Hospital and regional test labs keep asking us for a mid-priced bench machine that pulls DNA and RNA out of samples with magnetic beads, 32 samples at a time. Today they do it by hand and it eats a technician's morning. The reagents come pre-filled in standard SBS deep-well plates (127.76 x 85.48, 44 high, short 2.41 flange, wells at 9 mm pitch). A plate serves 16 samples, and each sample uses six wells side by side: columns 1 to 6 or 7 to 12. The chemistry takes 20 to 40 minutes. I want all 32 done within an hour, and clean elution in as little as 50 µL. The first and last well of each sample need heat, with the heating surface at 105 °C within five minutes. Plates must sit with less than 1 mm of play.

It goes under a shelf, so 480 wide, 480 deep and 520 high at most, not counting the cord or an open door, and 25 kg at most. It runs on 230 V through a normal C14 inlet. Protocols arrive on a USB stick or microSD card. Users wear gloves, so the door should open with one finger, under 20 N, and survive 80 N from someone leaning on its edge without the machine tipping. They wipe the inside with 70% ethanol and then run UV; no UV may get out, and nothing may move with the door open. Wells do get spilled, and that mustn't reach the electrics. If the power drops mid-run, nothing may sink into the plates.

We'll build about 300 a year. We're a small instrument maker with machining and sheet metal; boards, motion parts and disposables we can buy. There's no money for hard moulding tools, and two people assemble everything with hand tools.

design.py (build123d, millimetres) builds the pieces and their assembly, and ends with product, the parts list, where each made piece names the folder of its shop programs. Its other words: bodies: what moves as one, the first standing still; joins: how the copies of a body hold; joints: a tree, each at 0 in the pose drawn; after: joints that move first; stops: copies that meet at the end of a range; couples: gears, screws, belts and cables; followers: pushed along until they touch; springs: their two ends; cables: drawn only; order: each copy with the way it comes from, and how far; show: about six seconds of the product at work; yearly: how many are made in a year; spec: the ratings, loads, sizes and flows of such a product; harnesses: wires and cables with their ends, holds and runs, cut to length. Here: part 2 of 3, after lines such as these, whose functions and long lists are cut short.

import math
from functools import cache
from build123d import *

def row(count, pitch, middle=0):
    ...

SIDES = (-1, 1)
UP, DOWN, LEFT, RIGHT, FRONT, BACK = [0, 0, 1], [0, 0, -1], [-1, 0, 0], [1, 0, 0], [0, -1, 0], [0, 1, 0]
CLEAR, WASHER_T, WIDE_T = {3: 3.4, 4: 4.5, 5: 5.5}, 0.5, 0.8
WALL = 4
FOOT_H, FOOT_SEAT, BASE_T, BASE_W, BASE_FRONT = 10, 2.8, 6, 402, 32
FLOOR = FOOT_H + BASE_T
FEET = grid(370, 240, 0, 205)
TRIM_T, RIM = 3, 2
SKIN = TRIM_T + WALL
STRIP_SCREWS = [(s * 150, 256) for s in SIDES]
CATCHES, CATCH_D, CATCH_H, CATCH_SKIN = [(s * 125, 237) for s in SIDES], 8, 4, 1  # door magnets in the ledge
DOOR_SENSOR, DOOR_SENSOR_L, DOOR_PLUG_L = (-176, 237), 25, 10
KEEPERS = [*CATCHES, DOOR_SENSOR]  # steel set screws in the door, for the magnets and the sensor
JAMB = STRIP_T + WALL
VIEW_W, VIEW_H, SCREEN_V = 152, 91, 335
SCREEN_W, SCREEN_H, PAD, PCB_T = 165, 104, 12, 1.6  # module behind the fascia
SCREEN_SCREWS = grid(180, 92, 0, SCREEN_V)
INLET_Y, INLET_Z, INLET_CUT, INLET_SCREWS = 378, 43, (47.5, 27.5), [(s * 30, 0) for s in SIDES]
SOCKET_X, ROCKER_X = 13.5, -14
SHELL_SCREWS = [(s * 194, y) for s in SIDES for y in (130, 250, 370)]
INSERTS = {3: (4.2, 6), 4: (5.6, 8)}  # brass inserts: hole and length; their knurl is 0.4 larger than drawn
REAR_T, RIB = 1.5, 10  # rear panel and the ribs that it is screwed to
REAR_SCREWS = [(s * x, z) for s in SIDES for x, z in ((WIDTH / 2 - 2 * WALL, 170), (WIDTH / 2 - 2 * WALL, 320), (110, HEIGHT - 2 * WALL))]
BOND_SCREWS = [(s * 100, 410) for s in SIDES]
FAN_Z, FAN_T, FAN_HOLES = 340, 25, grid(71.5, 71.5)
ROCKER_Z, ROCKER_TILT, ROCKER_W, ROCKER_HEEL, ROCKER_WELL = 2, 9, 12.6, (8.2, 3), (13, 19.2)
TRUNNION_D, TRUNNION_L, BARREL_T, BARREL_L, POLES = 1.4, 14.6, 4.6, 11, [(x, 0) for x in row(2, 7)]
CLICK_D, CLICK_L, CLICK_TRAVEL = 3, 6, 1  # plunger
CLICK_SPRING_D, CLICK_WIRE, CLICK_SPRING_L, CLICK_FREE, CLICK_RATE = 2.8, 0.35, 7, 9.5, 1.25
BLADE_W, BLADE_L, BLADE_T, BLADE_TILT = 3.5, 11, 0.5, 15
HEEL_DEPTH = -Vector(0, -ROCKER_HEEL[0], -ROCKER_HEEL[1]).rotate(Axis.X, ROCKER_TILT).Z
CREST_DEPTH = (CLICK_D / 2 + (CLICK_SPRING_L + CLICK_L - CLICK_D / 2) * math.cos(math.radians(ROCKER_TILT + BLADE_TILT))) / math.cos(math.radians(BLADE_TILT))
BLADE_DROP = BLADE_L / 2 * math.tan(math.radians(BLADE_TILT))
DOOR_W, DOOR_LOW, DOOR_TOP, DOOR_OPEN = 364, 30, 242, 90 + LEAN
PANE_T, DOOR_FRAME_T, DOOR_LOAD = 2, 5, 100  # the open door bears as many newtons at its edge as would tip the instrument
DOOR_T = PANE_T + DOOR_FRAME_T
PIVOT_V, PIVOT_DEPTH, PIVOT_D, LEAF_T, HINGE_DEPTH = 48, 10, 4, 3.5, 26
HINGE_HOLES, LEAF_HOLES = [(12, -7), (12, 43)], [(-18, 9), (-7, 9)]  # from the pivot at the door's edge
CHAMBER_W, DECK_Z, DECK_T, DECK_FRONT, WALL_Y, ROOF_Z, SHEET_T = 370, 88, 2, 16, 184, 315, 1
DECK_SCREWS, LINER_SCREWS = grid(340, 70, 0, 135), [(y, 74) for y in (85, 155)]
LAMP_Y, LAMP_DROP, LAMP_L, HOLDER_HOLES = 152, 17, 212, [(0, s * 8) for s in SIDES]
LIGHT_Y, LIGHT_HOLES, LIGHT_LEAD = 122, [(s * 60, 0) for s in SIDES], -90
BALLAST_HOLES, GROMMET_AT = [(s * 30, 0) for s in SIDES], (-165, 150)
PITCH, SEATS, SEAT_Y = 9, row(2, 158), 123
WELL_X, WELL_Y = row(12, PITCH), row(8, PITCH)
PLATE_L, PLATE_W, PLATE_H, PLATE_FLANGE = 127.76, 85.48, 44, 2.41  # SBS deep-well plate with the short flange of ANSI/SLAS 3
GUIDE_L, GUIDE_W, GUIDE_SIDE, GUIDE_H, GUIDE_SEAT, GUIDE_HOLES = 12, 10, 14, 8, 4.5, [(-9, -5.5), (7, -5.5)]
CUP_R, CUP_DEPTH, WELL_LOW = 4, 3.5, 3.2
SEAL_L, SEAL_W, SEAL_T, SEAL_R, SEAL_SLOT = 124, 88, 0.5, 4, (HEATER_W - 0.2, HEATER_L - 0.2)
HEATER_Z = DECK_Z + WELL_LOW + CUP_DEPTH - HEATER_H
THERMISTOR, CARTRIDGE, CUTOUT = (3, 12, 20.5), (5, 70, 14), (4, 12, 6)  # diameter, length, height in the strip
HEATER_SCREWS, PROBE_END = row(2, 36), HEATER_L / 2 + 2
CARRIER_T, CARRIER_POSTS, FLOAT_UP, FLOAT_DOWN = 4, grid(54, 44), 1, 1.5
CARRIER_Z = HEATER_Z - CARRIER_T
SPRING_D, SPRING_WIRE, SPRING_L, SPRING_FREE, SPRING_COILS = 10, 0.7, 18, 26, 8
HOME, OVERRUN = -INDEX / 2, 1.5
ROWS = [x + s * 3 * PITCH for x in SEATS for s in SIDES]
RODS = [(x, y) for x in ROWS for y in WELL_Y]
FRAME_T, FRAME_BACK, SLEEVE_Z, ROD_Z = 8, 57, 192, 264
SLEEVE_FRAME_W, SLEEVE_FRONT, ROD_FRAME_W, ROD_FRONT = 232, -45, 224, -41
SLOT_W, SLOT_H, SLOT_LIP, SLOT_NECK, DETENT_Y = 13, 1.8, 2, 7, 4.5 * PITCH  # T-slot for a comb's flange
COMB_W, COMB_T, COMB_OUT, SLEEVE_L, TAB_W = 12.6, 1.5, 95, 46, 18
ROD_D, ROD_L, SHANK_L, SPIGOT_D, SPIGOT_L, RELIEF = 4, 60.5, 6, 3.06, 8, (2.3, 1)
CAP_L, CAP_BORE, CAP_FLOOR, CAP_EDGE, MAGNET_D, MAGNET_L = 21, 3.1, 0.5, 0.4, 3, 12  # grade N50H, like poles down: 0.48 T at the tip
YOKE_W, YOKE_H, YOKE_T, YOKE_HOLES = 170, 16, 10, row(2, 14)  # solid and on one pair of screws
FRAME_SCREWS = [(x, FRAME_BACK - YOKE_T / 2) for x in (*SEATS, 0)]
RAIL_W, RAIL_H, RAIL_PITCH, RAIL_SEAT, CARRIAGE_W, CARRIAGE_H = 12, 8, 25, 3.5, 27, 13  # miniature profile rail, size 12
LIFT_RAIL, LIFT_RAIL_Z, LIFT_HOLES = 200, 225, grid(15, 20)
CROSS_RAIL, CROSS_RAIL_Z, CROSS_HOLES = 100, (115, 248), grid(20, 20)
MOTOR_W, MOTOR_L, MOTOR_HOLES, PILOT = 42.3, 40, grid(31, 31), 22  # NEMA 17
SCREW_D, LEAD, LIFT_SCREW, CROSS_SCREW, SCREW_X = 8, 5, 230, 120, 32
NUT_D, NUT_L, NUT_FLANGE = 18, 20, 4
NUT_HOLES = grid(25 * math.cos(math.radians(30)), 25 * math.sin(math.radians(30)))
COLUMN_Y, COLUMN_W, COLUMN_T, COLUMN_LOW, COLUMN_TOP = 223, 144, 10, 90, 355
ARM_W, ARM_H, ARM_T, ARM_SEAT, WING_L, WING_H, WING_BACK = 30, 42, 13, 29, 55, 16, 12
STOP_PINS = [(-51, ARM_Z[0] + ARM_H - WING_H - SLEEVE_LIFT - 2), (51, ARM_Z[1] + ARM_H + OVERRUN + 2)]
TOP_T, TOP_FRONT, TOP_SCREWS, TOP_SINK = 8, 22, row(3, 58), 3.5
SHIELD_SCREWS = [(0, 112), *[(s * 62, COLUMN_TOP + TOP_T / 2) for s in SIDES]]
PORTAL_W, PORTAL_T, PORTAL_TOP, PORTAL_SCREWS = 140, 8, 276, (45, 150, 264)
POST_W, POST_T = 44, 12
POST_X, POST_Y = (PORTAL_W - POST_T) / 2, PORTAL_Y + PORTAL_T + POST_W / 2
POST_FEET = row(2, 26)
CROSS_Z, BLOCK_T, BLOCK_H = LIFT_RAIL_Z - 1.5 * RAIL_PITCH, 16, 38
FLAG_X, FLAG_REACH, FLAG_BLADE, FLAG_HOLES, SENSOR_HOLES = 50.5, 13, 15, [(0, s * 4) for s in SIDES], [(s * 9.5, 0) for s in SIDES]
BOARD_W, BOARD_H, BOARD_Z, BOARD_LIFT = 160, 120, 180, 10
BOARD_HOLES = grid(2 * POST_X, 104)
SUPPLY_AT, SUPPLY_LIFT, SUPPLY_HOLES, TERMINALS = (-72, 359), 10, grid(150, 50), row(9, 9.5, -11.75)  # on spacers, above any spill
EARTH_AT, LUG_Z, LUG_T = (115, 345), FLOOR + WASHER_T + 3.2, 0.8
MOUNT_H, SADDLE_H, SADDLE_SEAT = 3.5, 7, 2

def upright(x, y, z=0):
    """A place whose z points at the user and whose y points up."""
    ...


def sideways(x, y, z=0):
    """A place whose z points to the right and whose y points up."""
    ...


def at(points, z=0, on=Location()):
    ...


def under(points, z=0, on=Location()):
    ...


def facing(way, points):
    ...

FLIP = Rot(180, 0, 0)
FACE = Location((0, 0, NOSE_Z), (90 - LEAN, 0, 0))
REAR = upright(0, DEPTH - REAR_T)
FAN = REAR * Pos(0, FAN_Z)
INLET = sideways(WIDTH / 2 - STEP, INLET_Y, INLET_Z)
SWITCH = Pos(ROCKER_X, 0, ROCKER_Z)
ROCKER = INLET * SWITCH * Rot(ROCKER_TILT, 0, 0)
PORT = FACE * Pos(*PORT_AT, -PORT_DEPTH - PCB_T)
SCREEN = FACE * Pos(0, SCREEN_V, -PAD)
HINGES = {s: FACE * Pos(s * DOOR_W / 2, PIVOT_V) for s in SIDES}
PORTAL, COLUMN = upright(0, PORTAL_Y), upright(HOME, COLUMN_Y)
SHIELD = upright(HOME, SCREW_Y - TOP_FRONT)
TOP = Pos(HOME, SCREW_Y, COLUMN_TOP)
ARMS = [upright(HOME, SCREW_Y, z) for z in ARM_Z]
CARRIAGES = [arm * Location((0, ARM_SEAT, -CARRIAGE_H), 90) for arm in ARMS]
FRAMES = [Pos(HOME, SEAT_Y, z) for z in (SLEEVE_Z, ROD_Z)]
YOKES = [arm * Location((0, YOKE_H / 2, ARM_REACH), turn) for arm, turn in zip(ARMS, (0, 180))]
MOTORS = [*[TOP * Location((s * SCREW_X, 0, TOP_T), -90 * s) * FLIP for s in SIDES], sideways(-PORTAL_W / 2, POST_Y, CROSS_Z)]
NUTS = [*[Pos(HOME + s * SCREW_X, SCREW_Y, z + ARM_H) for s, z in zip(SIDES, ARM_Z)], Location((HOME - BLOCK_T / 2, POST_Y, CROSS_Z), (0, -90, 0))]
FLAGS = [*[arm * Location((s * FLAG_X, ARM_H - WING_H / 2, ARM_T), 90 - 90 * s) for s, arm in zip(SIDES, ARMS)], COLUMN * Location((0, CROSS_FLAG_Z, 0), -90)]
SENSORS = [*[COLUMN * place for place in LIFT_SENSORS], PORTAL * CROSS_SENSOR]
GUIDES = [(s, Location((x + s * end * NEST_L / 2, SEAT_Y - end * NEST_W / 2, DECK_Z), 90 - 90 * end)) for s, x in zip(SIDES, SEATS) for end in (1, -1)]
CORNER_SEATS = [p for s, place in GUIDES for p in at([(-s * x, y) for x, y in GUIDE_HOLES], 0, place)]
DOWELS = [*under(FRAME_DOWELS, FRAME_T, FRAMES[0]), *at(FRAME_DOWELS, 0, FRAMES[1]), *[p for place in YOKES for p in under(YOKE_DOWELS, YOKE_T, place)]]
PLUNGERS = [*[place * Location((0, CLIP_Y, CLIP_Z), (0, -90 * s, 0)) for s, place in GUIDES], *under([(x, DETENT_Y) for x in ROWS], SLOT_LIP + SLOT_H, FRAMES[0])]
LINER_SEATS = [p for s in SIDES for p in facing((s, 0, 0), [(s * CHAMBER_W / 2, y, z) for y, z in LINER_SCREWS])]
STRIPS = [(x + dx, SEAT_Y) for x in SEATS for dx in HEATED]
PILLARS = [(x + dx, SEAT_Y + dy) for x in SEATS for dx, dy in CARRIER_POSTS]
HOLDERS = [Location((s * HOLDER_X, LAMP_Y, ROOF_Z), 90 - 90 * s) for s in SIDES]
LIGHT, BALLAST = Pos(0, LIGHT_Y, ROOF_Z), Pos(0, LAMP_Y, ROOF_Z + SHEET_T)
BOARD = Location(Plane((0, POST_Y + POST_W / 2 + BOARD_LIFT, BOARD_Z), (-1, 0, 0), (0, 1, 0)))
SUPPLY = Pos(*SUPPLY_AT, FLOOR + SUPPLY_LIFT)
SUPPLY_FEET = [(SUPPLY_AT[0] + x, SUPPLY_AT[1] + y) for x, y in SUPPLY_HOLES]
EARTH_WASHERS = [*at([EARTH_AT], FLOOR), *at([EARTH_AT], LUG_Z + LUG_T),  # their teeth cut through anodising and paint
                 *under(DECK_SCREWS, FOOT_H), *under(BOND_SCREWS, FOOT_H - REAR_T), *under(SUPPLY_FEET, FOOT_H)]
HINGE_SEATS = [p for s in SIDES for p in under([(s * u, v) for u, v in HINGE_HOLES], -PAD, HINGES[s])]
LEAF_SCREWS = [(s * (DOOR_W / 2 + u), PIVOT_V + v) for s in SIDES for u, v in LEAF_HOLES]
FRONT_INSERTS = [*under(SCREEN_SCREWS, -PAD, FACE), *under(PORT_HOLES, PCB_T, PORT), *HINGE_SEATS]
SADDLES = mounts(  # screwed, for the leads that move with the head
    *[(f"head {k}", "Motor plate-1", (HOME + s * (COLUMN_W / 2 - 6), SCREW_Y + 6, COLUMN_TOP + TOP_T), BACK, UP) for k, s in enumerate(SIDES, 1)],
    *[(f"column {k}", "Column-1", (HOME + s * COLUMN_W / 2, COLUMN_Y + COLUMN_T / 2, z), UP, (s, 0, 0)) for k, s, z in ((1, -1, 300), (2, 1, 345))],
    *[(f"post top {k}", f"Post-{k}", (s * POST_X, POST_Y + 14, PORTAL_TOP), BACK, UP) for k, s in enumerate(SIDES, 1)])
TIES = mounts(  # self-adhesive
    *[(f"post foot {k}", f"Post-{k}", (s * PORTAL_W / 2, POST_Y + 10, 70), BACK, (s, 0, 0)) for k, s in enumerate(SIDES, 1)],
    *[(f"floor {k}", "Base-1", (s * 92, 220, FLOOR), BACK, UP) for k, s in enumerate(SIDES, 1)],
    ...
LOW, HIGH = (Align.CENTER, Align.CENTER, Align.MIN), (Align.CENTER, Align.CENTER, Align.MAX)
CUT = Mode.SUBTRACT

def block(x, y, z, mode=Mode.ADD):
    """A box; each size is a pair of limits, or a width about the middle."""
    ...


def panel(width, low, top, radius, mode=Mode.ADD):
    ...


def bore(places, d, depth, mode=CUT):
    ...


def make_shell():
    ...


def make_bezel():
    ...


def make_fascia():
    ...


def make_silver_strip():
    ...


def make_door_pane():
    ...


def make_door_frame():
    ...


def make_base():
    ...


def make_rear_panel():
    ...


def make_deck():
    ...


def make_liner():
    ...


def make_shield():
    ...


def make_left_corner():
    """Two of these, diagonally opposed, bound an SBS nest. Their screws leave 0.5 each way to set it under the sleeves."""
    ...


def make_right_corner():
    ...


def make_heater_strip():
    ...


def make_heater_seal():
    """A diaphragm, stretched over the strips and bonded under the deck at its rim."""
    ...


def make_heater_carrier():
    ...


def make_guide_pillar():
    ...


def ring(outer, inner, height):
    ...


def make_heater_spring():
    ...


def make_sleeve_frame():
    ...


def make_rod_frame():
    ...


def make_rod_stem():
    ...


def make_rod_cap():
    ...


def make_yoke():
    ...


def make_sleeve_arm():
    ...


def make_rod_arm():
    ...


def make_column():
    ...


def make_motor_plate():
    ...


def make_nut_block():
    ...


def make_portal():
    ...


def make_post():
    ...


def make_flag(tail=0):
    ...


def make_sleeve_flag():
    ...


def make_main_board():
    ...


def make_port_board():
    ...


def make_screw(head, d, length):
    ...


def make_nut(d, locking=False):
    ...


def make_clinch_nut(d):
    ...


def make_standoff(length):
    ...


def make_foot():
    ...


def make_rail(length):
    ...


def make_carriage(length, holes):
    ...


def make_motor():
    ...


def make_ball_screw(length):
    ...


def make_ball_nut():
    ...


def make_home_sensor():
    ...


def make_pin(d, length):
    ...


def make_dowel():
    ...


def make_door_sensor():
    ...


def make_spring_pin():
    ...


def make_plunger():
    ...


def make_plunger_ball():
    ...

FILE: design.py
def make_hinge(side):
    """Fixed half of a friction hinge: web, flange, strap, shaft, and the peg that the leaf's tail stops on."""
    peg = Vector(0, -12, PIVOT_DEPTH - DOOR_T - LEAF_T - 2.5).rotate(Axis.X, DOOR_OPEN)
    with BuildPart() as hinge:
        block((side, side * 4), 24, (-SKIN - 0.3, -HINGE_DEPTH))
        block((side, side * 18), 24, (-PAD, -PAD - LEAF_T))
        block((side * 6, side * 18), (0, HINGE_HOLES[1][1] + 5), (-PAD, -PAD - LEAF_T))
        bore(facing((side, 0, 0), [(side, 0, -PIVOT_DEPTH)]), PIVOT_D, 24, Mode.ADD)
        bore(facing((side, 0, 0), [peg + (side, 0, -PIVOT_DEPTH)]), 5, 5, Mode.ADD)
        bore(at([(side * u, v) for u, v in HINGE_HOLES], -PAD), CLEAR[3], LEAF_T)
    return hinge.part


def make_hinge_leaf(side):
    barrel = facing((side, 0, 0), [(side * 0.8, 0, -PIVOT_DEPTH)])
    with BuildPart() as leaf:
        block((-side, -side * 23), 28, (-DOOR_T, -DOOR_T - LEAF_T))
        bore(barrel, 10, 23.8, Mode.ADD)
        block(DOOR_W, 28, (0, -DOOR_T), CUT)
        bore(barrel, PIVOT_D, 23.8)
        bore(at([(side * u, v) for u, v in LEAF_HOLES], -DOOR_T), CLEAR[3], LEAF_T)
    return leaf.part


def make_screen():
    with BuildPart() as screen:
        block(190, SCREEN_H, (0, -PCB_T))
        block(SCREEN_W, SCREEN_H, (0, PAD - TRIM_T - 0.2))
        with BuildSketch():
            RectangleRounded(VIEW_W - 0.6, VIEW_H - 0.6, 2)
        extrude(amount=PAD - 0.3)
        with Locations((0, -30), (60, 15)):
            block(24, 7, (0, -8))  # sockets
        bore(at(SCREEN_SCREWS, 0, Pos(0, -SCREEN_V)), CLEAR[3], PCB_T)
    return screen.part


def make_supply():
    with BuildPart() as supply:
        block((-107.5, 90.5), 115, (0, 30))
        block(215, 115, (0, 1.5))
        with Locations(*[(0, y) for y in TERMINALS]):
            block((90.5, 105.5), 11, (0, 25))
            block((92, 105.5), 8, (17, 25), CUT)
            bore([Pos(99, 0, 20)], 3, 3, Mode.ADD)
            bore([Pos(99, 0, 20)], 5.5, 2, Mode.ADD)
        with Locations((26.5, 0, 30)), GridLocations(8, 1, 14, 1):
            block(4, 90, 2, CUT)  # vents
        bore([Pos(-69.5, 0, 30)], 60, 1)
        bore(under(SUPPLY_HOLES), 4, 5)  # a screw may enter by 4
    return supply.part


def c13_outline(play):
    """IEC 60320 C13 and C14 mating face."""
    a, b = 8 + play, 12 + play
    Polygon((a, -b), (a, b), (5 - a, b), (-a, b - 5), (-a, 5 - b), (5 - a, -b), align=None)


def make_inlet():
    with BuildPart() as inlet:
        with BuildSketch() as flange:
            Polygon((-26, -17), (26, -17), (37, 0), (26, 17), (-26, 17), (-37, 0), align=None)
            fillet(flange.vertices(), 4)
        extrude(amount=3)
        block(INLET_CUT[0] - 0.4, INLET_CUT[1] - 0.4, (0, -24))
        with BuildSketch(Pos(SOCKET_X, 0, 3)):
            c13_outline(0.3)
        extrude(amount=-16.5, mode=CUT)
        with Locations((SOCKET_X + 2, -7), (SOCKET_X + 2, 7), (SOCKET_X - 2, 0)):
            block(4, 2, (-13.5, 1.5))
        with Locations((SOCKET_X - 2, 0), (ROCKER_X, -5), (ROCKER_X, 5)):
            block(4.8, 0.8, (-24, -32))  # tabs: earth, and both poles behind fuse and switch
        with Locations(SWITCH):
            block(*ROCKER_WELL, 2 * HEEL_DEPTH, CUT)  # the rocker's heels stop on its floor
            block(ROCKER_WELL[0], BLADE_L, (0, -CREST_DEPTH - BLADE_DROP - BLADE_T), CUT)
            Cylinder(TRUNNION_D / 2 + 0.05, TRUNNION_L + 0.2, rotation=(0, 90, 0), mode=CUT)
        block((-5, 3), 24, (2.5, 3), CUT)  # drawer with the 5 x 20 fuse, T 4 A
        with Locations(*at(INLET_SCREWS, 3)):
            CounterSinkHole(CLEAR[3] / 2, 3.36, counter_sink_angle=90)
    return inlet.part


def make_rocker():
    heel, low = ROCKER_HEEL
    with BuildPart() as rocker:
        with BuildSketch(Plane.YZ):
            Polygon((-heel, -low), (heel, -low), (8.8, 3.2), (0, 1.8), (-8.8, 3.2), align=None)
        extrude(amount=ROCKER_W / 2, both=True)
        Cylinder(TRUNNION_D / 2, TRUNNION_L, rotation=(0, 90, 0))
        block(ROCKER_W, BARREL_T, (0, -BARREL_L))
        bore(at(POLES), CLICK_D + 0.1, BARREL_L)  # seats the springs and guides the plungers
    return rocker.part


def make_rocker_spring():
    return ring(CLICK_SPRING_D, CLICK_SPRING_D - 2 * CLICK_WIRE, CLICK_SPRING_L)


def make_rocker_plunger():
    return bullet(CLICK_D, CLICK_L)


def make_contact_blade():
    top = [(-BLADE_L / 2, -BLADE_DROP), (0, 0), (BLADE_L / 2, -BLADE_DROP)]
    with BuildPart() as blade:
        with BuildSketch(Plane.YZ):
            Polygon(*[(y, z - BLADE_T) for y, z in top], *top[::-1], align=None)
        extrude(amount=BLADE_W / 2, both=True)
    return blade.part


def make_cord_plug():
    with BuildPart() as plug:
        for z, a, b in ((0, 20, 28), (18, 20, 26), (36, 13, 14), (56, 9, 9)):
            with BuildSketch(Plane.XY.offset(z)):
                RectangleRounded(a, b, 4)
        loft(ruled=True)
        with BuildSketch():
            c13_outline(0)
            with Locations((2, -7), (2, 7), (-2, 0)):
                Rectangle(4, 1.94, mode=CUT)  # contacts that grip the pins
        extrude(amount=-16)
    return plug.part


def make_fan():
    with BuildPart() as fan:
        with BuildSketch():
            RectangleRounded(80, 80, 4)
            Circle(38.2, mode=CUT)
        extrude(amount=FAN_T)
        Cylinder(17.5, 3, align=LOW)
        Cylinder(1.5, 18, align=LOW)
        with PolarLocations(0, 2, 0, 180):
            block(78, 4, (0, 3))
        bore(under(FAN_HOLES), 4.3, FAN_T)
    return fan.part


def make_fan_rotor():
    with BuildPart() as rotor:
        bore([Pos(0, 0, FAN_T - 0.5)], 35, FAN_T - 3.7, Mode.ADD)
        with Locations((0, 0, 14)), PolarLocations(25, 7):
            Box(21, 18, 1.2, rotation=(45, 0, 0))
        bore([FLIP], 3.1, 18.2)
    return rotor.part


def make_uv_lamp():
    with BuildPart() as lamp:
        Cylinder(8, LAMP_L, rotation=(0, 90, 0))
        with Locations(*[(0, 0, z) for z in row(2, 4.75)]):
            Cylinder(1.2, LAMP_L + 14, rotation=(0, 90, 0))  # G5 pins
    return lamp.part


def make_lamp_holder():
    with BuildPart() as holder:
        block(10, 23, (0, -LAMP_DROP - 10))
        fillet(holder.edges().filter_by(Axis.X).group_by(Axis.Z)[0], 9)
        Cylinder(3.5, 3, align=LOW)  # bush for the leads
        block((-5, 2), 2.4, (3.6 - LAMP_DROP, -30), CUT)
        bore(at(HOLDER_HOLES), 3, 7)  # moulded-in brass nuts
    return holder.part


def make_ballast():
    with BuildPart() as ballast:
        block(80, 30, (0, 20))
        bore(under(BALLAST_HOLES), 3, 7)
    return ballast.part


def make_light_bar():
    with BuildPart() as bar:
        block(200, 12, (0, -9))
        bore(under([(LIGHT_LEAD, 0)]), 7, 7, Mode.ADD)  # bush for the leads
        bore(at(LIGHT_HOLES), 3, 7)
    return bar.part


def make_grommet():
    with BuildPart() as grommet:
        Cylinder(8, 2, align=LOW)
        Cylinder(6, SHEET_T, align=HIGH)
        with Locations((0, 0, -SHEET_T)):
            Cone(5.5, 6.7, 2.5, align=HIGH)
        Hole(4)
    return grommet.part


def make_tie_mount():
    with BuildPart() as mount:
        block(12, 12, (0, MOUNT_H))
        block(3.2, 12, (1, MOUNT_H - 1), CUT)
    return mount.part


def make_tie_saddle():
    with BuildPart() as saddle:
        block(15, 10, (0, SADDLE_H))
        block(3.2, 10, (SADDLE_H - 3, SADDLE_H - 1.5), CUT)
        with Locations((0, 0, SADDLE_H)):
            CounterBoreHole(CLEAR[3] / 2, 3.1, SADDLE_H - SADDLE_SEAT)
    return saddle.part


def bullet(d, length):
    """A round-bottomed plug that stands on its tip."""
    with BuildPart() as part:
        with BuildSketch(Plane.XZ):
            with BuildLine():
                Polyline((d / 2, d / 2), (d / 2, length), (0, length), (0, 0))
                RadiusArc((0, 0), (d / 2, d / 2), -d / 2)
            make_face()
        revolve(axis=Axis.Z)
    return part.part


def make_deep_well_plate():
    wells = [(x, y) for x in WELL_X for y in WELL_Y]
    with BuildPart() as plate:
        block(PLATE_L, PLATE_W, (0, PLATE_FLANGE))
        block(124, 82, (0, PLATE_H))
        fillet(plate.edges().filter_by(Axis.Z), 3)
        block(121, 79, (0, 12), CUT)
        with Locations(*at(wells, WELL_LOW)):
            add(bullet(2 * CUP_R, 10))
        with Locations(*at(wells, WELL_LOW + 0.6)):
            add(bullet(2 * CUP_R - 1.2, 12), mode=CUT)
            block(8.2, 8.2, (10, PLATE_H), CUT)
        with Locations(Location((-62, 41, 0), 45)):
            block(12, 7, (13, PLATE_H), CUT)  # cut corner at A1
    return plate.part


def make_comb():
    with BuildPart() as comb:
        with BuildSketch():
            panel(COMB_W, SLEEVE_FRONT - 10, DETENT_Y + SLOT_W / 2, 6.2)
            panel(TAB_W, SLEEVE_FRONT - 10, SLEEVE_FRONT - 0.5, 1)  # too wide for the slot, so the comb goes in one way only
        extrude(amount=COMB_T)
        with Locations(*[(0, y, -SLEEVE_L) for y in WELL_Y]):
            add(bullet(5.8, SLEEVE_L))
            with Locations((0, 0, 0.6)):
                add(bullet(4.6, SLEEVE_L + 2), mode=CUT)
        with Locations((0, DETENT_Y, COMB_T)):
            CounterSinkHole(0.5, 1, counter_sink_angle=90)  # locating hole
        with Locations(Location((0, DETENT_Y + SLOT_W / 2, COMB_T / 2), (-30, 0, 0))):
            block(COMB_W, 6, (0, 3), CUT)  # ramp for the ball
    return comb.part


def each(part, places):
    return [place * part for place in places]


def screws(head, d, length, *groups):
    return each(make_screw(head, d, length), [place for group in groups for place in group])


def probes(size):
    """Heaters, thermistors or cut-outs, pushed into the rear ends of the strips."""
    d, length, z = size
    return each(make_pin(d, length), [upright(x, y + PROBE_END, HEATER_Z + z) for x, y in STRIPS])


if __name__ == "__main__":
    assembly = Compound(children=[
        Pos(0, 0, FOOT_H) * make_base(),  # Base-1
        *each(make_foot(), at(FEET)),  # Foot
        *screws("button", 4, 8, under(FEET, FOOT_H - FOOT_SEAT)),  # Foot screw
        *each(make_post(), [sideways(s * POST_X, POST_Y) for s in SIDES]),  # Post
        *screws("cap", 5, 16, under([(s * POST_X, POST_Y + y) for s in SIDES for y in POST_FEET], FOOT_H)),  # Post screw
        PORTAL * make_portal(),  # Portal-1
        *screws("cap", 4, 16, at([(s * POST_X, z) for s in SIDES for z in PORTAL_SCREWS], 0, PORTAL)),  # Portal screw
        *each(make_rail(CROSS_RAIL), at([(0, z) for z in CROSS_RAIL_Z], 0, PORTAL)),  # Cross rail
        *each(make_carriage(45.4, CROSS_HOLES), at([(HOME, z) for z in CROSS_RAIL_Z], 0, PORTAL)),  # Cross carriage
        *screws("cap", 3, 8, at([(x, z) for x in row(4, RAIL_PITCH) for z in CROSS_RAIL_Z], RAIL_SEAT, PORTAL)),  # Cross rail screw
        COLUMN * make_column(),  # Column-1
        *screws("cap", 3, 10, *[at(CROSS_HOLES, -3, COLUMN * Pos(0, z)) for z in CROSS_RAIL_Z]),  # Column screw
        *each(make_spring_pin(), under(STOP_PINS, -COLUMN_T, COLUMN)),  # Stop pin
        NUTS[2] * make_nut_block(),  # Nut block-1
        *screws("cap", 4, 16, at([(0, z) for z in row(2, RAIL_PITCH, CROSS_Z)], -4.5, COLUMN)),  # Block screw
        COLUMN * Location((0, LIFT_RAIL_Z, 0), 90) * make_rail(LIFT_RAIL),  # Lift rail-1
        *each(make_carriage(34.7, LIFT_HOLES), CARRIAGES),  # Lift carriage
        *screws("cap", 3, 8, at([(0, z) for z in row(8, RAIL_PITCH, LIFT_RAIL_Z)], RAIL_SEAT, COLUMN)),  # Lift rail screw
        ARMS[0] * make_sleeve_arm(),  # Sleeve arm-1
        ARMS[1] * make_rod_arm(),  # Rod arm-1
        *screws("cap", 3, 16, *[at(LIFT_HOLES, CARRIAGE_H + ARM_T, place) for place in CARRIAGES]),  # Arm screw
        TOP * make_motor_plate(),  # Motor plate-1
        *screws("cap", 4, 16, at([(x, CARRIAGE_H + COLUMN_T / 2) for x in TOP_SCREWS], TOP_T, TOP)),  # Top screw
        *each(make_motor(), MOTORS[:2]),  # Lift motor
        *each(make_ball_screw(LIFT_SCREW), MOTORS[:2]),  # Lift spindle
        *each(make_ball_nut(), NUTS[:2]),  # Lift nut
        *screws("cap", 3, 8, *[at(MOTOR_HOLES, TOP_T - TOP_SINK, place) for place in MOTORS[:2]]),  # Lift motor screw
        MOTORS[2] * make_motor(),  # Cross motor-1
        MOTORS[2] * make_ball_screw(CROSS_SCREW),  # Cross spindle-1
        NUTS[2] * make_ball_nut(),  # Cross nut-1
        *screws("cap", 3, 16, at(MOTOR_HOLES, POST_T, MOTORS[2])),  # Cross motor screw
        *screws("cap", 3, 10, *[at(NUT_HOLES, NUT_FLANGE, place) for place in NUTS]),  # Nut screw
        *each(make_home_sensor(), SENSORS),  # Home sensor
        *screws("button", 3, 8, *[at(SENSOR_HOLES, 3, place) for place in SENSORS]),  # Sensor screw
        FLAGS[0] * make_sleeve_flag(),  # Sleeve flag-1
        *each(make_flag(), FLAGS[1:]),  # Flag
        *screws("button", 3, 6, *[at(FLAG_HOLES, SHEET_T, place) for place in FLAGS]),  # Flag screw
        COLUMN * Pos(*SHIELD_SCREWS[0]) * make_standoff(CARRIAGE_H + TOP_FRONT),  # Shield standoff-1
        SHIELD * make_shield(),  # Shield-1
        *screws("button", 3, 6, at(SHIELD_SCREWS, SHEET_T, SHIELD)),  # Shield screw
        *each(make_yoke(), YOKES),  # Yoke
        *screws("cap", 4, 20, *[at([(x, 0) for x in YOKE_HOLES], YOKE_T, place) for place in YOKES]),  # Yoke screw
        FRAMES[0] * make_sleeve_frame(),  # Sleeve frame-1
        FRAMES[1] * make_rod_frame(),  # Rod frame-1
        *screws("cap", 3, 16, at(FRAME_SCREWS, FRAME_T, FRAMES[0]), under(FRAME_SCREWS, 0, FRAMES[1])),  # Frame screw
        *each(make_dowel(), DOWELS),  # Dowel
        *each(make_rod_stem(), at(RODS, 0, FRAMES[1])),  # Rod stem
        *each(make_rod_cap(), at(RODS, -ROD_L, FRAMES[1])),  # Rod cap
        *each(make_pin(MAGNET_D, MAGNET_L), at(RODS, CAP_FLOOR - ROD_L, FRAMES[1])),  # Rod magnet
        *each(make_guide_pillar(), at(PILLARS, FLOOR)),  # Guide pillar
        *screws("button", 4, 12, under(PILLARS, FOOT_H)),  # Pillar screw
        *each(make_heater_spring(), at(PILLARS, CARRIER_Z - SPRING_L)),  # Carrier spring
        *each(make_heater_carrier(), at([(x, SEAT_Y) for x in SEATS], CARRIER_Z)),  # Carrier
        *each(ring(9, 3.2, WIDE_T), at(PILLARS, HEATER_Z + FLOAT_UP)),  # Stop washer
        *screws("button", 3, 6, at(PILLARS, HEATER_Z + FLOAT_UP + WIDE_T)),  # Stop screw
        *each(make_heater_strip(), at(STRIPS, HEATER_Z)),  # Heater strip
        *screws("cap", 3, 10, under([(x, y + dy) for x, y in STRIPS for dy in HEATER_SCREWS], CARRIER_Z)),  # Carrier screw
        *probes(CARTRIDGE),  # Cartridge heater
        *probes(THERMISTOR),  # Thermistor
        *probes(CUTOUT),  # Thermal fuse
        Location() * make_deck(),  # Deck-1
        *each(make_clinch_nut(4), at(DECK_SCREWS, FLOOR + DECK_T)),  # Deck nut
        *each(make_clinch_nut(3), [p * Pos(0, 0, -DECK_T) * FLIP for p in LINER_SEATS]),  # Liner nut
        *each(make_clinch_nut(3), [p * Pos(0, 0, -DECK_T) * FLIP for p in CORNER_SEATS]),  # Corner nut
        *each(make_heater_seal(), at([(x, SEAT_Y) for x in SEATS], DECK_Z - DECK_T - SEAL_T)),  # Heater seal
        *screws("button", 4, 12, under(DECK_SCREWS, FOOT_H - WASHER_T)),  # Deck screw
        *each(make_left_corner(), [place for _, place in GUIDES[:2]]),  # Left corner
        *each(make_right_corner(), [place for _, place in GUIDES[2:]]),  # Right corner
        *screws("cap", 3, 10, [p * Pos(0, 0, GUIDE_SEAT) for p in CORNER_SEATS]),  # Corner screw
        *each(make_plunger(), PLUNGERS),  # Plunger
        *each(make_plunger_ball(), PLUNGERS),  # Plunger ball
        Location() * make_liner(),  # Liner-1
        *screws("button", 3, 6, [p * Pos(0, 0, SHEET_T) for p in LINER_SEATS]),  # Liner screw
        *each(make_lamp_holder(), HOLDERS),  # Lamp holder
        Pos(0, LAMP_Y, ROOF_Z - LAMP_DROP) * make_uv_lamp(),  # UV lamp-1
        LIGHT * make_light_bar(),  # Chamber light-1
        BALLAST * make_ballast(),  # Ballast-1
        *screws("button", 3, 6, *[at(HOLDER_HOLES, SHEET_T, p) for p in HOLDERS], at(LIGHT_HOLES, SHEET_T, LIGHT), under(BALLAST_HOLES, -SHEET_T, BALLAST)),  # Roof screw
        Pos(*GROMMET_AT, ROOF_Z + SHEET_T) * make_grommet(),  # Grommet-1
        SUPPLY * make_supply(),  # Power supply-1
        *each(ring(8, 4.3, SUPPLY_LIFT), at(SUPPLY_FEET, FLOOR)),  # Supply spacer
        *screws("button", 4, 20, under(SUPPLY_FEET, FOOT_H - WASHER_T)),  # Supply screw
        *screws("cap", 4, 16, under([EARTH_AT], FOOT_H)),  # Earth stud
        *each(make_nut(4), [p * Pos(0, 0, WASHER_T) for p in EARTH_WASHERS[:2]]),  # Earth nut
        *each(ring(8, 4.3, WASHER_T), EARTH_WASHERS),  # Earth lock washer
        *each(make_tie_mount(), [place for _, place in TIES.values()]),  # Tie mount
        *each(make_tie_saddle(), [place for _, place in SADDLES.values()]),  # Tie saddle
        *screws("button", 3, 8, [place * Pos(0, 0, SADDLE_SEAT) for _, place in SADDLES.values()]),  # Saddle screw
        *each(make_standoff(BOARD_LIFT), at(BOARD_HOLES, -BOARD_LIFT, BOARD)),  # Board standoff
        BOARD * make_main_board(),  # Main board-1
        *screws("button", 3, 6, at(BOARD_HOLES, PCB_T, BOARD)),  # Board screw
        Location() * make_shell(),  # Shell-1
        *each(ring(INSERTS[3][0], 3, INSERTS[3][1]), [p * FLIP for p in FRONT_INSERTS] + at(REAR_SCREWS, 0, REAR)),  # Insert
        *each(ring(INSERTS[4][0], 4, INSERTS[4][1]), at(SHELL_SCREWS, FLOOR)),  # Base insert
        *each(ring(9, 4.3, WIDE_T), under(SHELL_SCREWS, FOOT_H)),  # Shell washer
        *screws("button", 4, 12, under(SHELL_SCREWS, FOOT_H - WIDE_T)),  # Shell screw
        FACE * make_bezel(),  # Bezel-1
        FACE * make_fascia(),  # Fascia-1
        FACE * make_silver_strip(),  # Silver strip-1
        *each(ring(9, 3.2, WIDE_T), under(STRIP_SCREWS, -JAMB, FACE)),  # Strip washer
        *screws("button", 3, 10, under(STRIP_SCREWS, -JAMB - WIDE_T, FACE)),  # Strip screw
        *each(make_pin(CATCH_D, CATCH_H), under(CATCHES, -DOOR_T - CATCH_SKIN, FACE)),  # Door magnet
        *each(make_door_sensor(), under([DOOR_SENSOR], -DOOR_T - 0.4, FACE)),  # Door sensor
        SCREEN * make_screen(),  # Touch screen-1
        PORT * make_port_board(),  # Port board-1
        *screws("button", 3, 6, [p * Pos(0, 0, PCB_T) for p in FRONT_INSERTS[:6]]),  # Screen screw
        FACE * make_door_pane(),  # Door pane-1
        FACE * Pos(0, 0, -PANE_T) * make_door_frame(),  # Door frame-1
        *screws("set", 5, 5, at(KEEPERS, -PANE_T, FACE)),  # Keeper
        HINGES[-1] * make_hinge(-1),  # Left hinge-1
        HINGES[-1] * make_hinge_leaf(-1),  # Left hinge leaf-1
        HINGES[1] * make_hinge(1),  # Right hinge-1
        HINGES[1] * make_hinge_leaf(1),  # Right hinge leaf-1
        *screws("button", 3, 8, [p * Pos(0, 0, LEAF_T) for p in HINGE_SEATS]),  # Hinge screw
        *screws("button", 3, 8, under(LEAF_SCREWS, -DOOR_T - LEAF_T, FACE)),  # Door screw
        INLET * make_inlet(),  # Mains inlet-1
        ROCKER * make_rocker(),  # Rocker-1
        *each(make_rocker_spring(), at(POLES, -CLICK_SPRING_L, ROCKER)),  # Rocker spring
        *each(make_rocker_plunger(), at(POLES, -CLICK_SPRING_L - CLICK_L, ROCKER)),  # Rocker plunger
        *each(make_contact_blade(), at(POLES, -CREST_DEPTH, INLET * SWITCH)),  # Contact blade
        *screws("sunk", 3, 12, at(INLET_SCREWS, 3, INLET)),  # Inlet screw
        *each(make_nut(3, locking=True), under(INLET_SCREWS, -WALL, INLET)),  # Inlet nut
        INLET * Pos(SOCKET_X, 0, 3) * make_cord_plug(),  # Cord plug-1
        REAR * make_rear_panel(),  # Rear panel-1
        *each(ring(9, 3.2, WIDE_T), under(REAR_SCREWS, -REAR_T, REAR)),  # Rear washer
        *screws("button", 3, 6, under(REAR_SCREWS, -REAR_T - WIDE_T, REAR)),  # Rear screw
        *screws("button", 4, 6, under(BOND_SCREWS, FOOT_H - REAR_T - WASHER_T)),  # Bond screw
        FAN * make_fan(),  # Fan-1
        FAN * make_fan_rotor(),  # Fan rotor-1
        *screws("button", 4, 35, under(FAN_HOLES, -REAR_T, FAN)),  # Fan screw
        *each(make_nut(4, locking=True), at(FAN_HOLES, FAN_T, FAN)),  # Fan nut
        *each(make_deep_well_plate(), at([(x, SEAT_Y) for x in SEATS], DECK_Z)),  # Deep well plate
        *each(make_comb(), at([(x, 0) for x in ROWS], SLOT_LIP, FRAMES[0])),  # Comb
    ])


def n(name, last, first=1):
    return [f"{name}-{k}" for k in range(first, last + 1)]


def share(name, count, k):
    """The k-th set of so many copies."""
    return n(name, count * k, count * (k - 1) + 1)


def point(place, x=0, y=0, z=0):
    return [round(v, 3) for v in (place * Pos(x, y, z)).position]


def way(place, x=0, y=0, z=1):
    return [round(v, 6) for v in (place * Pos(x, y, z)).position - place.position]


def made(folder, material, finish, **more):
    return {"folder": folder, "material": material, "finish": finish, **more}


def unit(name, material, finish, grams, **more):
    return {"bought": name, "material": material, "finish": finish, "grams": grams, **more}


def thread(start, end, points=((0, 0),), d=3, pitch=0.5, male=False):
    return [{"male": male, "d": d, "pitch": pitch, "from": [x, y, start], "to": [x, y, end]} for x, y in points]


def put(copies, source=None, travel=30, **more):
    return {"put": [copies] if isinstance(copies, str) else copies, **({"from": source, "travel": travel} if source else {}), **more}


def joint(name, kind, on, place, axis, limits=None, **more):
    return {"name": name, "type": kind, "on": on, "moves": name, "at": point(place), "axis": axis, **({"range": limits} if limits else {}), **more}


def lift(k):
    return [f"Lift carriage-{k}", f"Lift nut-{k}", f"Yoke-{k}", *share("Arm screw", 4, k), *share("Nut screw", 4, k), *share("Flag screw", 2, k),
            *share("Yoke screw", 2, k), *share("Frame screw", 3, k), *share("Dowel", 2, k), *share("Dowel", 2, k + 2)]


def run(seconds, **mm):
    return {"move": {f"{axis} spindle": travel * 360 / LEAD for axis, travel in mm.items()}, "seconds": seconds}


def end(copy, by, place, spot, out, row=None, **more):
    """The end of a harness; spot, out and row are given in the place's own axes."""
    return {"on": copy, "by": by, "at": point(place, *spot), "out": way(place, *out), **({"row": way(place, *row)} if row else {}), **more}


def socket(number, **more):
    return {"board": "Main board-1", "ref": f"J{number}", **more}


def ties(bundle, *names):
    return {name: {"tie": f"{kind}-{k}", "at": point(place, z=height + 0.1 + bundle / 2), "along": way(place, *RIGHT)}
            for kind, height, places in (("Tie saddle", SADDLE_H, SADDLES), ("Tie mount", MOUNT_H, TIES)) for k, (name, (_, place)) in enumerate(places.items(), 1) if name in names}


def terminal(k):
    return end("Power supply-1", "fork M3", SUPPLY, (99, TERMINALS[k], 17), RIGHT, UP)

def axis_harness(k, name, motor, holds, runs):
    return {"name": f"{name} axis", "after": CHASSIS, "holds": holds, "runs": runs,
            "ends": {"board": socket(k + 2, keyed="by length"), "motor": end(motor, "JST PH 6", MOTORS[k - 1], (0, -27, 4 - MOTOR_L), FRONT, RIGHT),
                     "sensor": end(f"Home sensor-{k}", "lead", SENSORS[k - 1], (0, -6.7, 4), FRONT, RIGHT)},
            "wires": [*[[f"M{k}{coil}", f"board.{a}", f"motor.{b}", f"AWG26 flex {colour}", 1.2] for coil, a, b, colour in zip("ABCD", "1234", "1346", ("black", "green", "red", "blue"))],
                      *[[net, f"board.{a}", f"sensor.{b}", f"AWG28 flex {colour}", 0.02] for net, a, b, colour in zip(("OUT5", "GND", f"HOME{k}"), "567", "123", ("brown", "grey", "white"))]]}


def lift_harness(k, name, below, above):
    column, head, post = f"column {k}", f"head {k}", f"post top {k}"
    return axis_harness(k, name, f"Lift motor-{k}", {**ties(1.8, column), **ties(3.5, head, post)}, [
        ["motor", 65, head], ["sensor", below, column, above, head], {"via": [head, 150, post], "cover": "braid"}, [post, 90, "board"]])


def heater_nets(k):
    return [f"FEED{k}", f"FUSED{k}", f"FUSED{k}", f"LOW{k}", f"NTC{k}", "GND"]


def heater_harness(k):
    """Plate k: each strip has one plug for its thermal fuse, heater and thermistor, and is changed as a unit."""
    floor, post, strips = f"floor {k}", f"post foot {k}", range(4 * k - 3, 4 * k + 1)
    parts = (("fuse", "Thermal fuse", CUTOUT), ("heater", "Cartridge heater", CARTRIDGE), ("probe", "Thermistor", THERMISTOR))
    leads = {f"{part}{j}": end(f"{copy}-{j}", "lead", Pos(*STRIPS[j - 1], HEATER_Z), (0, PROBE_END, size[2]), BACK, RIGHT) for part, copy, size in parts for j in strips}
    plugs = {f"plug{j}": socket(10 + j, keyed="numbered 1 to 8", fitted_in_place=True) for j in strips}
    power, sense = ["AWG26 PTFE red", 0.85], ["AWG28 PTFE white"]
    return {"name": f"Heaters {k}", "after": CHASSIS, "holds": ties(5.9, floor, post), "ends": {**plugs, **leads},
            "runs": [*[[f"{part}{j}", 110 if j in (4, 5) else 95, floor] for part, *_ in parts for j in strips], {"via": [floor, 92, post], "cover": "braid"},
                     *[[post, 115 + 5 * min(j, 9 - j), f"plug{j}"] for j in strips]],
            "wires": [[net, f"plug{j}.{pin + 1}", f"{parts[pin // 2][0]}{j}.{pin % 2 + 1}", *(power if pin < 4 else sense)]
                      for j in strips for pin, net in enumerate(heater_nets(j))]}


def straight(nets, size, colours, amps):
    """Wires from each pin of end a to the same pin of end b."""
    return [[net, f"a.{pin}", f"b.{pin}", f"{size} {colour}", amps] for pin, (net, colour) in enumerate(zip(nets, colours.split()), 1)]


OUTSIDE, INSIDE = way(FACE), way(FACE, z=-1)
ROUND_THE_SIDE = [way(FACE, z=-30), [-40, 0, 0], [0, 300, 0]]
ALUMINIUM, STAINLESS = "aluminium 6061-T6", "stainless steel 304"
LIFT_DRIVE, CROSS_DRIVE = (f"ball screw stepper motor 17 x 40, 24 V 1.2 A, ball screw 8 x 5, {length} long" for length in (LIFT_SCREW, CROSS_SCREW))
LIFT_GUIDE, CROSS_GUIDE = "profile rail and carriage miniature 12, standard, 200 long", "profile rail and carriage miniature 12, long, 100 long"
PLUNGER, BLOWER = "ball plunger M4 x 9, slot, stainless, 4 to 9 N", "axial fan 80 x 80 x 25, 24 V 2.4 W, 64 m3/h"
MAINS = f"IEC appliance inlet with switch and fuse, C14, 10 A, end lugs, rocker 5 N (compression springs {CLICK_RATE} N/mm, free length {CLICK_FREE})"
BALL_THREAD = dict(d=SCREW_D, pitch=LEAD)
STANDARD = {
    "ISO4762 M3x8": ["Cross rail screw", "Lift rail screw", "Lift motor screw"], "ISO4762 M3x10": ["Column screw", "Nut screw", "Carrier screw", "Corner screw"],
    "ISO4762 M3x16": ["Arm screw", "Cross motor screw", "Frame screw"], "ISO4762 M4x16": ["Top screw", "Portal screw", "Block screw", "Earth stud"],
    "ISO4762 M4x20": ["Yoke screw"], "ISO4762 M5x16": ["Post screw"],
    "ISO7380 M3x6": ["Flag screw", "Shield screw", "Stop screw", "Liner screw", "Roof screw", "Board screw", "Screen screw", "Rear screw"],
    "ISO7380 M3x8": ["Sensor screw", "Saddle screw", "Hinge screw", "Door screw"], "ISO7380 M3x10": ["Strip screw"], "ISO7380 M4x6": ["Bond screw"], "ISO7380 M4x8": ["Foot screw"],
    "ISO7380 M4x20": ["Supply screw"], "ISO7380 M4x12": ["Pillar screw", "Shell screw", "Deck screw"], "ISO7380 M4x35": ["Fan screw"], "ISO10642 M3x12": ["Inlet screw"],
    "ISO10511 M3": ["Inlet nut"], "ISO10511 M4": ["Fan nut"], "ISO4032 M4": ["Earth nut"], "CLINCH M3": ["Liner nut", "Corner nut"], "CLINCH M4": ["Deck nut"],
    "ISO7089 M4": ["Shell washer"], "ISO2338 2.5x16": ["Dowel"]}
CHASSIS = f"Tie mount-{len(TIES)}"  # the last piece before the shell goes on
CORNERS = n("Left corner", 2) + n("Right corner", 2)

product = {
    "name": "Magnetic-rod nucleic acid extractor, 32 samples",
    "yearly": 300,
    "pieces": {
        "Shell": made("shell", "cast polyurethane", "#f1f2f1 paint"),
        "Bezel": made("bezel", "cast polyurethane", "#6f7b87 paint"),
        "Fascia": made("fascia", "PC", "#15161a plastic"),
        "Silver strip": made("silver_strip", ALUMINIUM, "aluminium"),
        "Door pane": made("door_pane", "PC", "#10141c clear"),
        "Door frame": made("door_frame", ALUMINIUM, "black paint"),
        "Base": made("base", "aluminium 5052-H32", "aluminium"),
        "Rear panel": made("rear_panel", "steel DC01", "#f1f2f1 paint"),
        **{name: made(name.lower().replace(" ", "_"), STAINLESS, "stainless steel") for name in ("Deck", "Liner", "Shield", "Flag", "Sleeve flag")},
        **{name: made(name.lower().replace(" ", "_"), ALUMINIUM, "aluminium") for name in (
            "Portal", "Post", "Column", "Motor plate", "Nut block", "Sleeve arm", "Rod arm", "Yoke", "Sleeve frame", "Heater strip", "Left corner", "Right corner")},
        "Rod frame": made("rod_frame", ALUMINIUM, "aluminium", threads=thread(0, FRAME_T, RODS)),
        "Rod stem": made("rod_stem", "stainless steel 316", "stainless steel", threads=thread(RELIEF[1], SHANK_L, male=True)),
        "Rod cap": made("rod_cap", "stainless steel 316", "stainless steel"),
        "Guide pillar": made("guide_pillar", "stainless steel 303", "stainless steel"),
        "Carrier": made("carrier", "G10 laminate", "#9aa86a plastic"),
        "Heater seal": made("heater_seal", "rubber EPDM", "black rubber"),
        "Carrier spring": made("carrier_spring", STAINLESS, "stainless steel"),
        "Main board": made("main_board", "FR4", "green"),
        "Port board": made("port_board", "FR4", "green"),
        **{name: {"bought": size, "finish": "stainless steel"} for size, names in STANDARD.items() for name in names},
        "Rod magnet": {"bought": "MAGNET 3x12"}, "Door magnet": {"bought": "MAGNET 8x4"}, "Keeper": {"bought": "ISO4026 M5x5", "finish": "blackened steel"},
        "Stop pin": unit("slotted spring pin ISO 8752 4 x 20, heavy duty, 11.24 kN", "spring steel", "oiled spring steel", 1.17),
        "Earth lock washer": unit("toothed lock washer DIN 6798 M4", "spring steel", "zinc steel", 0.14),
        **{f"{name} washer": unit("large washer ISO7093 M3, 9 x 0.8", "mild steel", "zinc steel", 0.35) for name in ("Stop", "Strip", "Rear")},
        "Supply spacer": unit("aluminium round spacer M4 x 10, plain, outside 8", "aluminium", "aluminium", 0.97),
        "Foot": unit("case foot with moulded-in washer, 20 x 10 for M4", "rubber", "black rubber", 3.4),
        "Insert": unit("knurled press-in insert M3 x 6", "brass", "brass", 0.4, threads=thread(0, 6)),
        "Base insert": unit("knurled press-in insert M4 x 8", "brass", "brass", 0.9, threads=thread(0, 8, d=4, pitch=0.7)),
        "Board standoff": unit("male-female hexagon standoff M3 x 10 + 6", "brass", "brass", 2, threads=thread(10, 3) + thread(0, -6, male=True)),
        "Shield standoff": unit("male-female hexagon standoff M3 x 35 + 6", "brass", "brass", 7, threads=thread(35, 28) + thread(0, -6, male=True)),
        "Cross rail": unit(CROSS_GUIDE, "bearing steel", "ground steel", 65),
        "Cross carriage": unit(CROSS_GUIDE, "bearing steel", "ground steel", 54, threads=thread(CARRIAGE_H, 9.5, CROSS_HOLES)),
        "Lift rail": unit(LIFT_GUIDE, "bearing steel", "ground steel", 130),
        "Lift carriage": unit(LIFT_GUIDE, "bearing steel", "ground steel", 34, threads=thread(CARRIAGE_H, 9.5, LIFT_HOLES)),
        **{f"{axis} {part}": piece for axis, drive, length in (("Lift", LIFT_DRIVE, LIFT_SCREW), ("Cross", CROSS_DRIVE, CROSS_SCREW)) for part, piece in (
            ("motor", unit(drive, "laminated steel", "black paint", 275, threads=thread(0, -4.5, MOTOR_HOLES))),
            ("spindle", unit(drive, "bearing steel", "bright steel", 0.4 * length, threads=thread(3, length, male=True, **BALL_THREAD))),
            ("nut", unit(drive, "bearing steel", "grey steel", 45, threads=thread(NUT_FLANGE, -NUT_L, **BALL_THREAD))))},
        "Home sensor": unit("slotted optical sensor 5 mm, 5 V, open collector, with leads", "pbt", "black plastic", 3),
        "Door sensor": unit("inductive sensor M5 x 25, PNP 24 V, with M8 plug", STAINLESS, "stainless steel", 6, threads=thread(0, DOOR_SENSOR_L, d=5, male=True)),
        "Cartridge heater": unit("cartridge heater 5 x 70, 24 V 20 W", STAINLESS, "stainless steel", 7),
        "Thermistor": unit("NTC thermistor probe 3 x 12, 100 k", STAINLESS, "stainless steel", 0.5),
        "Thermal fuse": unit("thermal fuse 4 x 12, 142 C 5 A, insulated", "ceramic", "white ceramic", 1),
        "Plunger": unit(PLUNGER, STAINLESS, "stainless steel", 0.67, threads=thread(-9, 0, d=4, pitch=0.7, male=True)),
        "Plunger ball": unit(PLUNGER, "hardened steel", "hardened steel", 0.064),
        **{f"{hand} hinge{part}": unit(f"torque hinge with stop, {hand.lower()}, 0.35 N m", "hardened steel", "blackened steel", grams)
           for hand in ("Left", "Right") for part, grams in (("", 34), (" leaf", 20))},
        "Touch screen": unit("touch screen display module 7 inch, 5 V 3 W, with USB host", "glass", "#1d62a3 plastic", 260),
        "Power supply": unit("enclosed power supply 24 V 350 W, 14.6 A, 215 x 115 x 30", "aluminium", "aluminium", 760, threads=thread(0, 4, SUPPLY_HOLES, 4, 0.7)),
        "Mains inlet": unit(MAINS, "pa6", "black plastic", 28),
        "Rocker": unit(MAINS, "pc", "black plastic", 1.8),
        "Rocker spring": unit(MAINS, "spring steel", "bright steel", 0.06),
        "Rocker plunger": unit(MAINS, "pa6", "white plastic", 0.04),
        "Contact blade": unit(MAINS, "brass", "silver", 0.16),
        "Cord plug": unit("C13 plug of a moulded mains cord, 10 A", "pvc", "black plastic", 30),
        "Fan": unit(BLOWER, "pbt", "black plastic", 44),
        "Fan rotor": unit(BLOWER, "pbt", "dark grey plastic", 30),
        "UV lamp": unit("germicidal UV lamp T5, G5, 6 W", "quartz glass", "clear", 25),
        "Lamp holder": unit("G5 lamp holder with spring clip contacts and leads", "pbt", "white plastic", 6, threads=thread(0, -7, HOLDER_HOLES)),
        "Ballast": unit("electronic ballast 24 V for a 6 W tube", "aluminium", "aluminium", 50, threads=thread(0, 7, BALLAST_HOLES)),
        "Chamber light": unit("LED light bar 200 mm, 24 V 2 W", "aluminium", "white plastic", 30, threads=thread(0, -7, LIGHT_HOLES)),
        "Grommet": unit("push-in grommet with conical lip, 12 x 8", "rubber EPDM", "black rubber", 0.6, flexible=True),
        "Tie mount": unit("self-adhesive cable tie mount 12 x 12", "pa6", "white plastic", 0.5),
        "Tie saddle": unit("screw-on cable tie mount 15 x 10 for M3", "pa6", "white plastic", 0.9),
        "Deep well plate": unit("96 deep-well plate 2.2 ml, SBS, short flange", "PP medical", "clear", 95, prop=True),
        "Comb": unit("8-sleeve tip comb", "PP medical", "clear", 5, prop=True),
    },
    "bodies": {
        "frame": ["Base-1"],
        "door": ["Door pane-1", "Door frame-1", "Left hinge leaf-1", "Right hinge leaf-1", *n("Door screw", 4), *n("Keeper", 3)],
        "head": ["Column-1", "Nut block-1", "Cross nut-1", "Lift rail-1", "Motor plate-1", "Shield-1", "Shield standoff-1", "Flag-2", *n("Cross carriage", 2), *n("Column screw", 8),
                 *n("Stop pin", 2), *n("Block screw", 2), *n("Lift rail screw", 8), *n("Top screw", 3), *n("Lift motor", 2), *n("Lift motor screw", 8), *share("Nut screw", 4, 3),
                 *n("Home sensor", 2), *n("Sensor screw", 4), *share("Flag screw", 2, 3), *n("Shield screw", 3), *n("Tie saddle", 4), *n("Saddle screw", 4)],
        "sleeves": ["Sleeve arm-1", "Sleeve frame-1", "Sleeve flag-1", *lift(1), *n("Plunger", 8, 5)],
        "rods": ["Rod arm-1", "Rod frame-1", "Flag-1", *lift(2), *n("Rod stem", 32), *n("Rod cap", 32), *n("Rod magnet", 32)],
        "sleeves spindle": ["Lift spindle-1"], "rods spindle": ["Lift spindle-2"], "head spindle": ["Cross spindle-1"],
        "rocker": ["Rocker-1", *n("Rocker spring", 2)], "fan": ["Fan rotor-1"],
        **{f"rocker plunger {k}": [f"Rocker plunger-{k}"] for k in (1, 2)},
        **{f"heater {k}": [f"Carrier-{k}", *share("Heater strip", 4, k), *share("Carrier screw", 8, k), *share("Cartridge heater", 4, k), *share("Thermistor", 4, k),
                           *share("Thermal fuse", 4, k)] for k in (1, 2)},
        **{f"plate {k}": [f"Deep well plate-{k}"] for k in (1, 2)},
        **{f"comb {k}": [f"Comb-{k}"] for k in range(1, 5)},
        **{f"ball {k}": [f"Plunger ball-{k}"] for k in range(1, 9)},
    },
    "joins": [
        ["Bezel-1", "Shell-1", "glue"], ["Fascia-1", "Shell-1", "glue"], ["Door pane-1", "Door frame-1", "glue"],  # elastic acrylic adhesive
        *[[copy, "Shell-1", "press"] for copy in n("Insert", 16) + n("Base insert", 6)],
        *[[copy, "Silver strip-1", "glue"] for copy in n("Door magnet", 2)],
        *[[copy, "Column-1", "press"] for copy in n("Stop pin", 2)],
        *[[copy, "Deck-1", "press"] for copy in n("Deck nut", 4) + n("Liner nut", 4) + n("Corner nut", 8)],
        *[[copy, seat, "press"] for k, seat in enumerate(("Yoke-1", "Yoke-2", "Sleeve arm-1", "Rod arm-1"), 1) for copy in share("Dowel", 2, k)],
        *[[copy, "Deck-1", "glue"] for copy in n("Heater seal", 2)],
        *[[f"Rod cap-{k}", f"Rod {part}-{k}", "glue"] for k in range(1, 33) for part in ("stem", "magnet")],
        *[[f"{part}-{k}", f"Heater strip-{k}", "glue"] for k in range(1, 9) for part in ("Cartridge heater", "Thermistor", "Thermal fuse")],  # thermal cement
        *[["UV lamp-1", copy, "clamp"] for copy in n("Lamp holder", 2)],
        *[[f"Tie mount-{k}", copy, "glue"] for k, (copy, _) in enumerate(TIES.values(), 1)],
        ["Grommet-1", "Liner-1", "snap"],
        ["Cord plug-1", "Mains inlet-1", "press"],  # held by its contacts and pulled out by hand
    ],
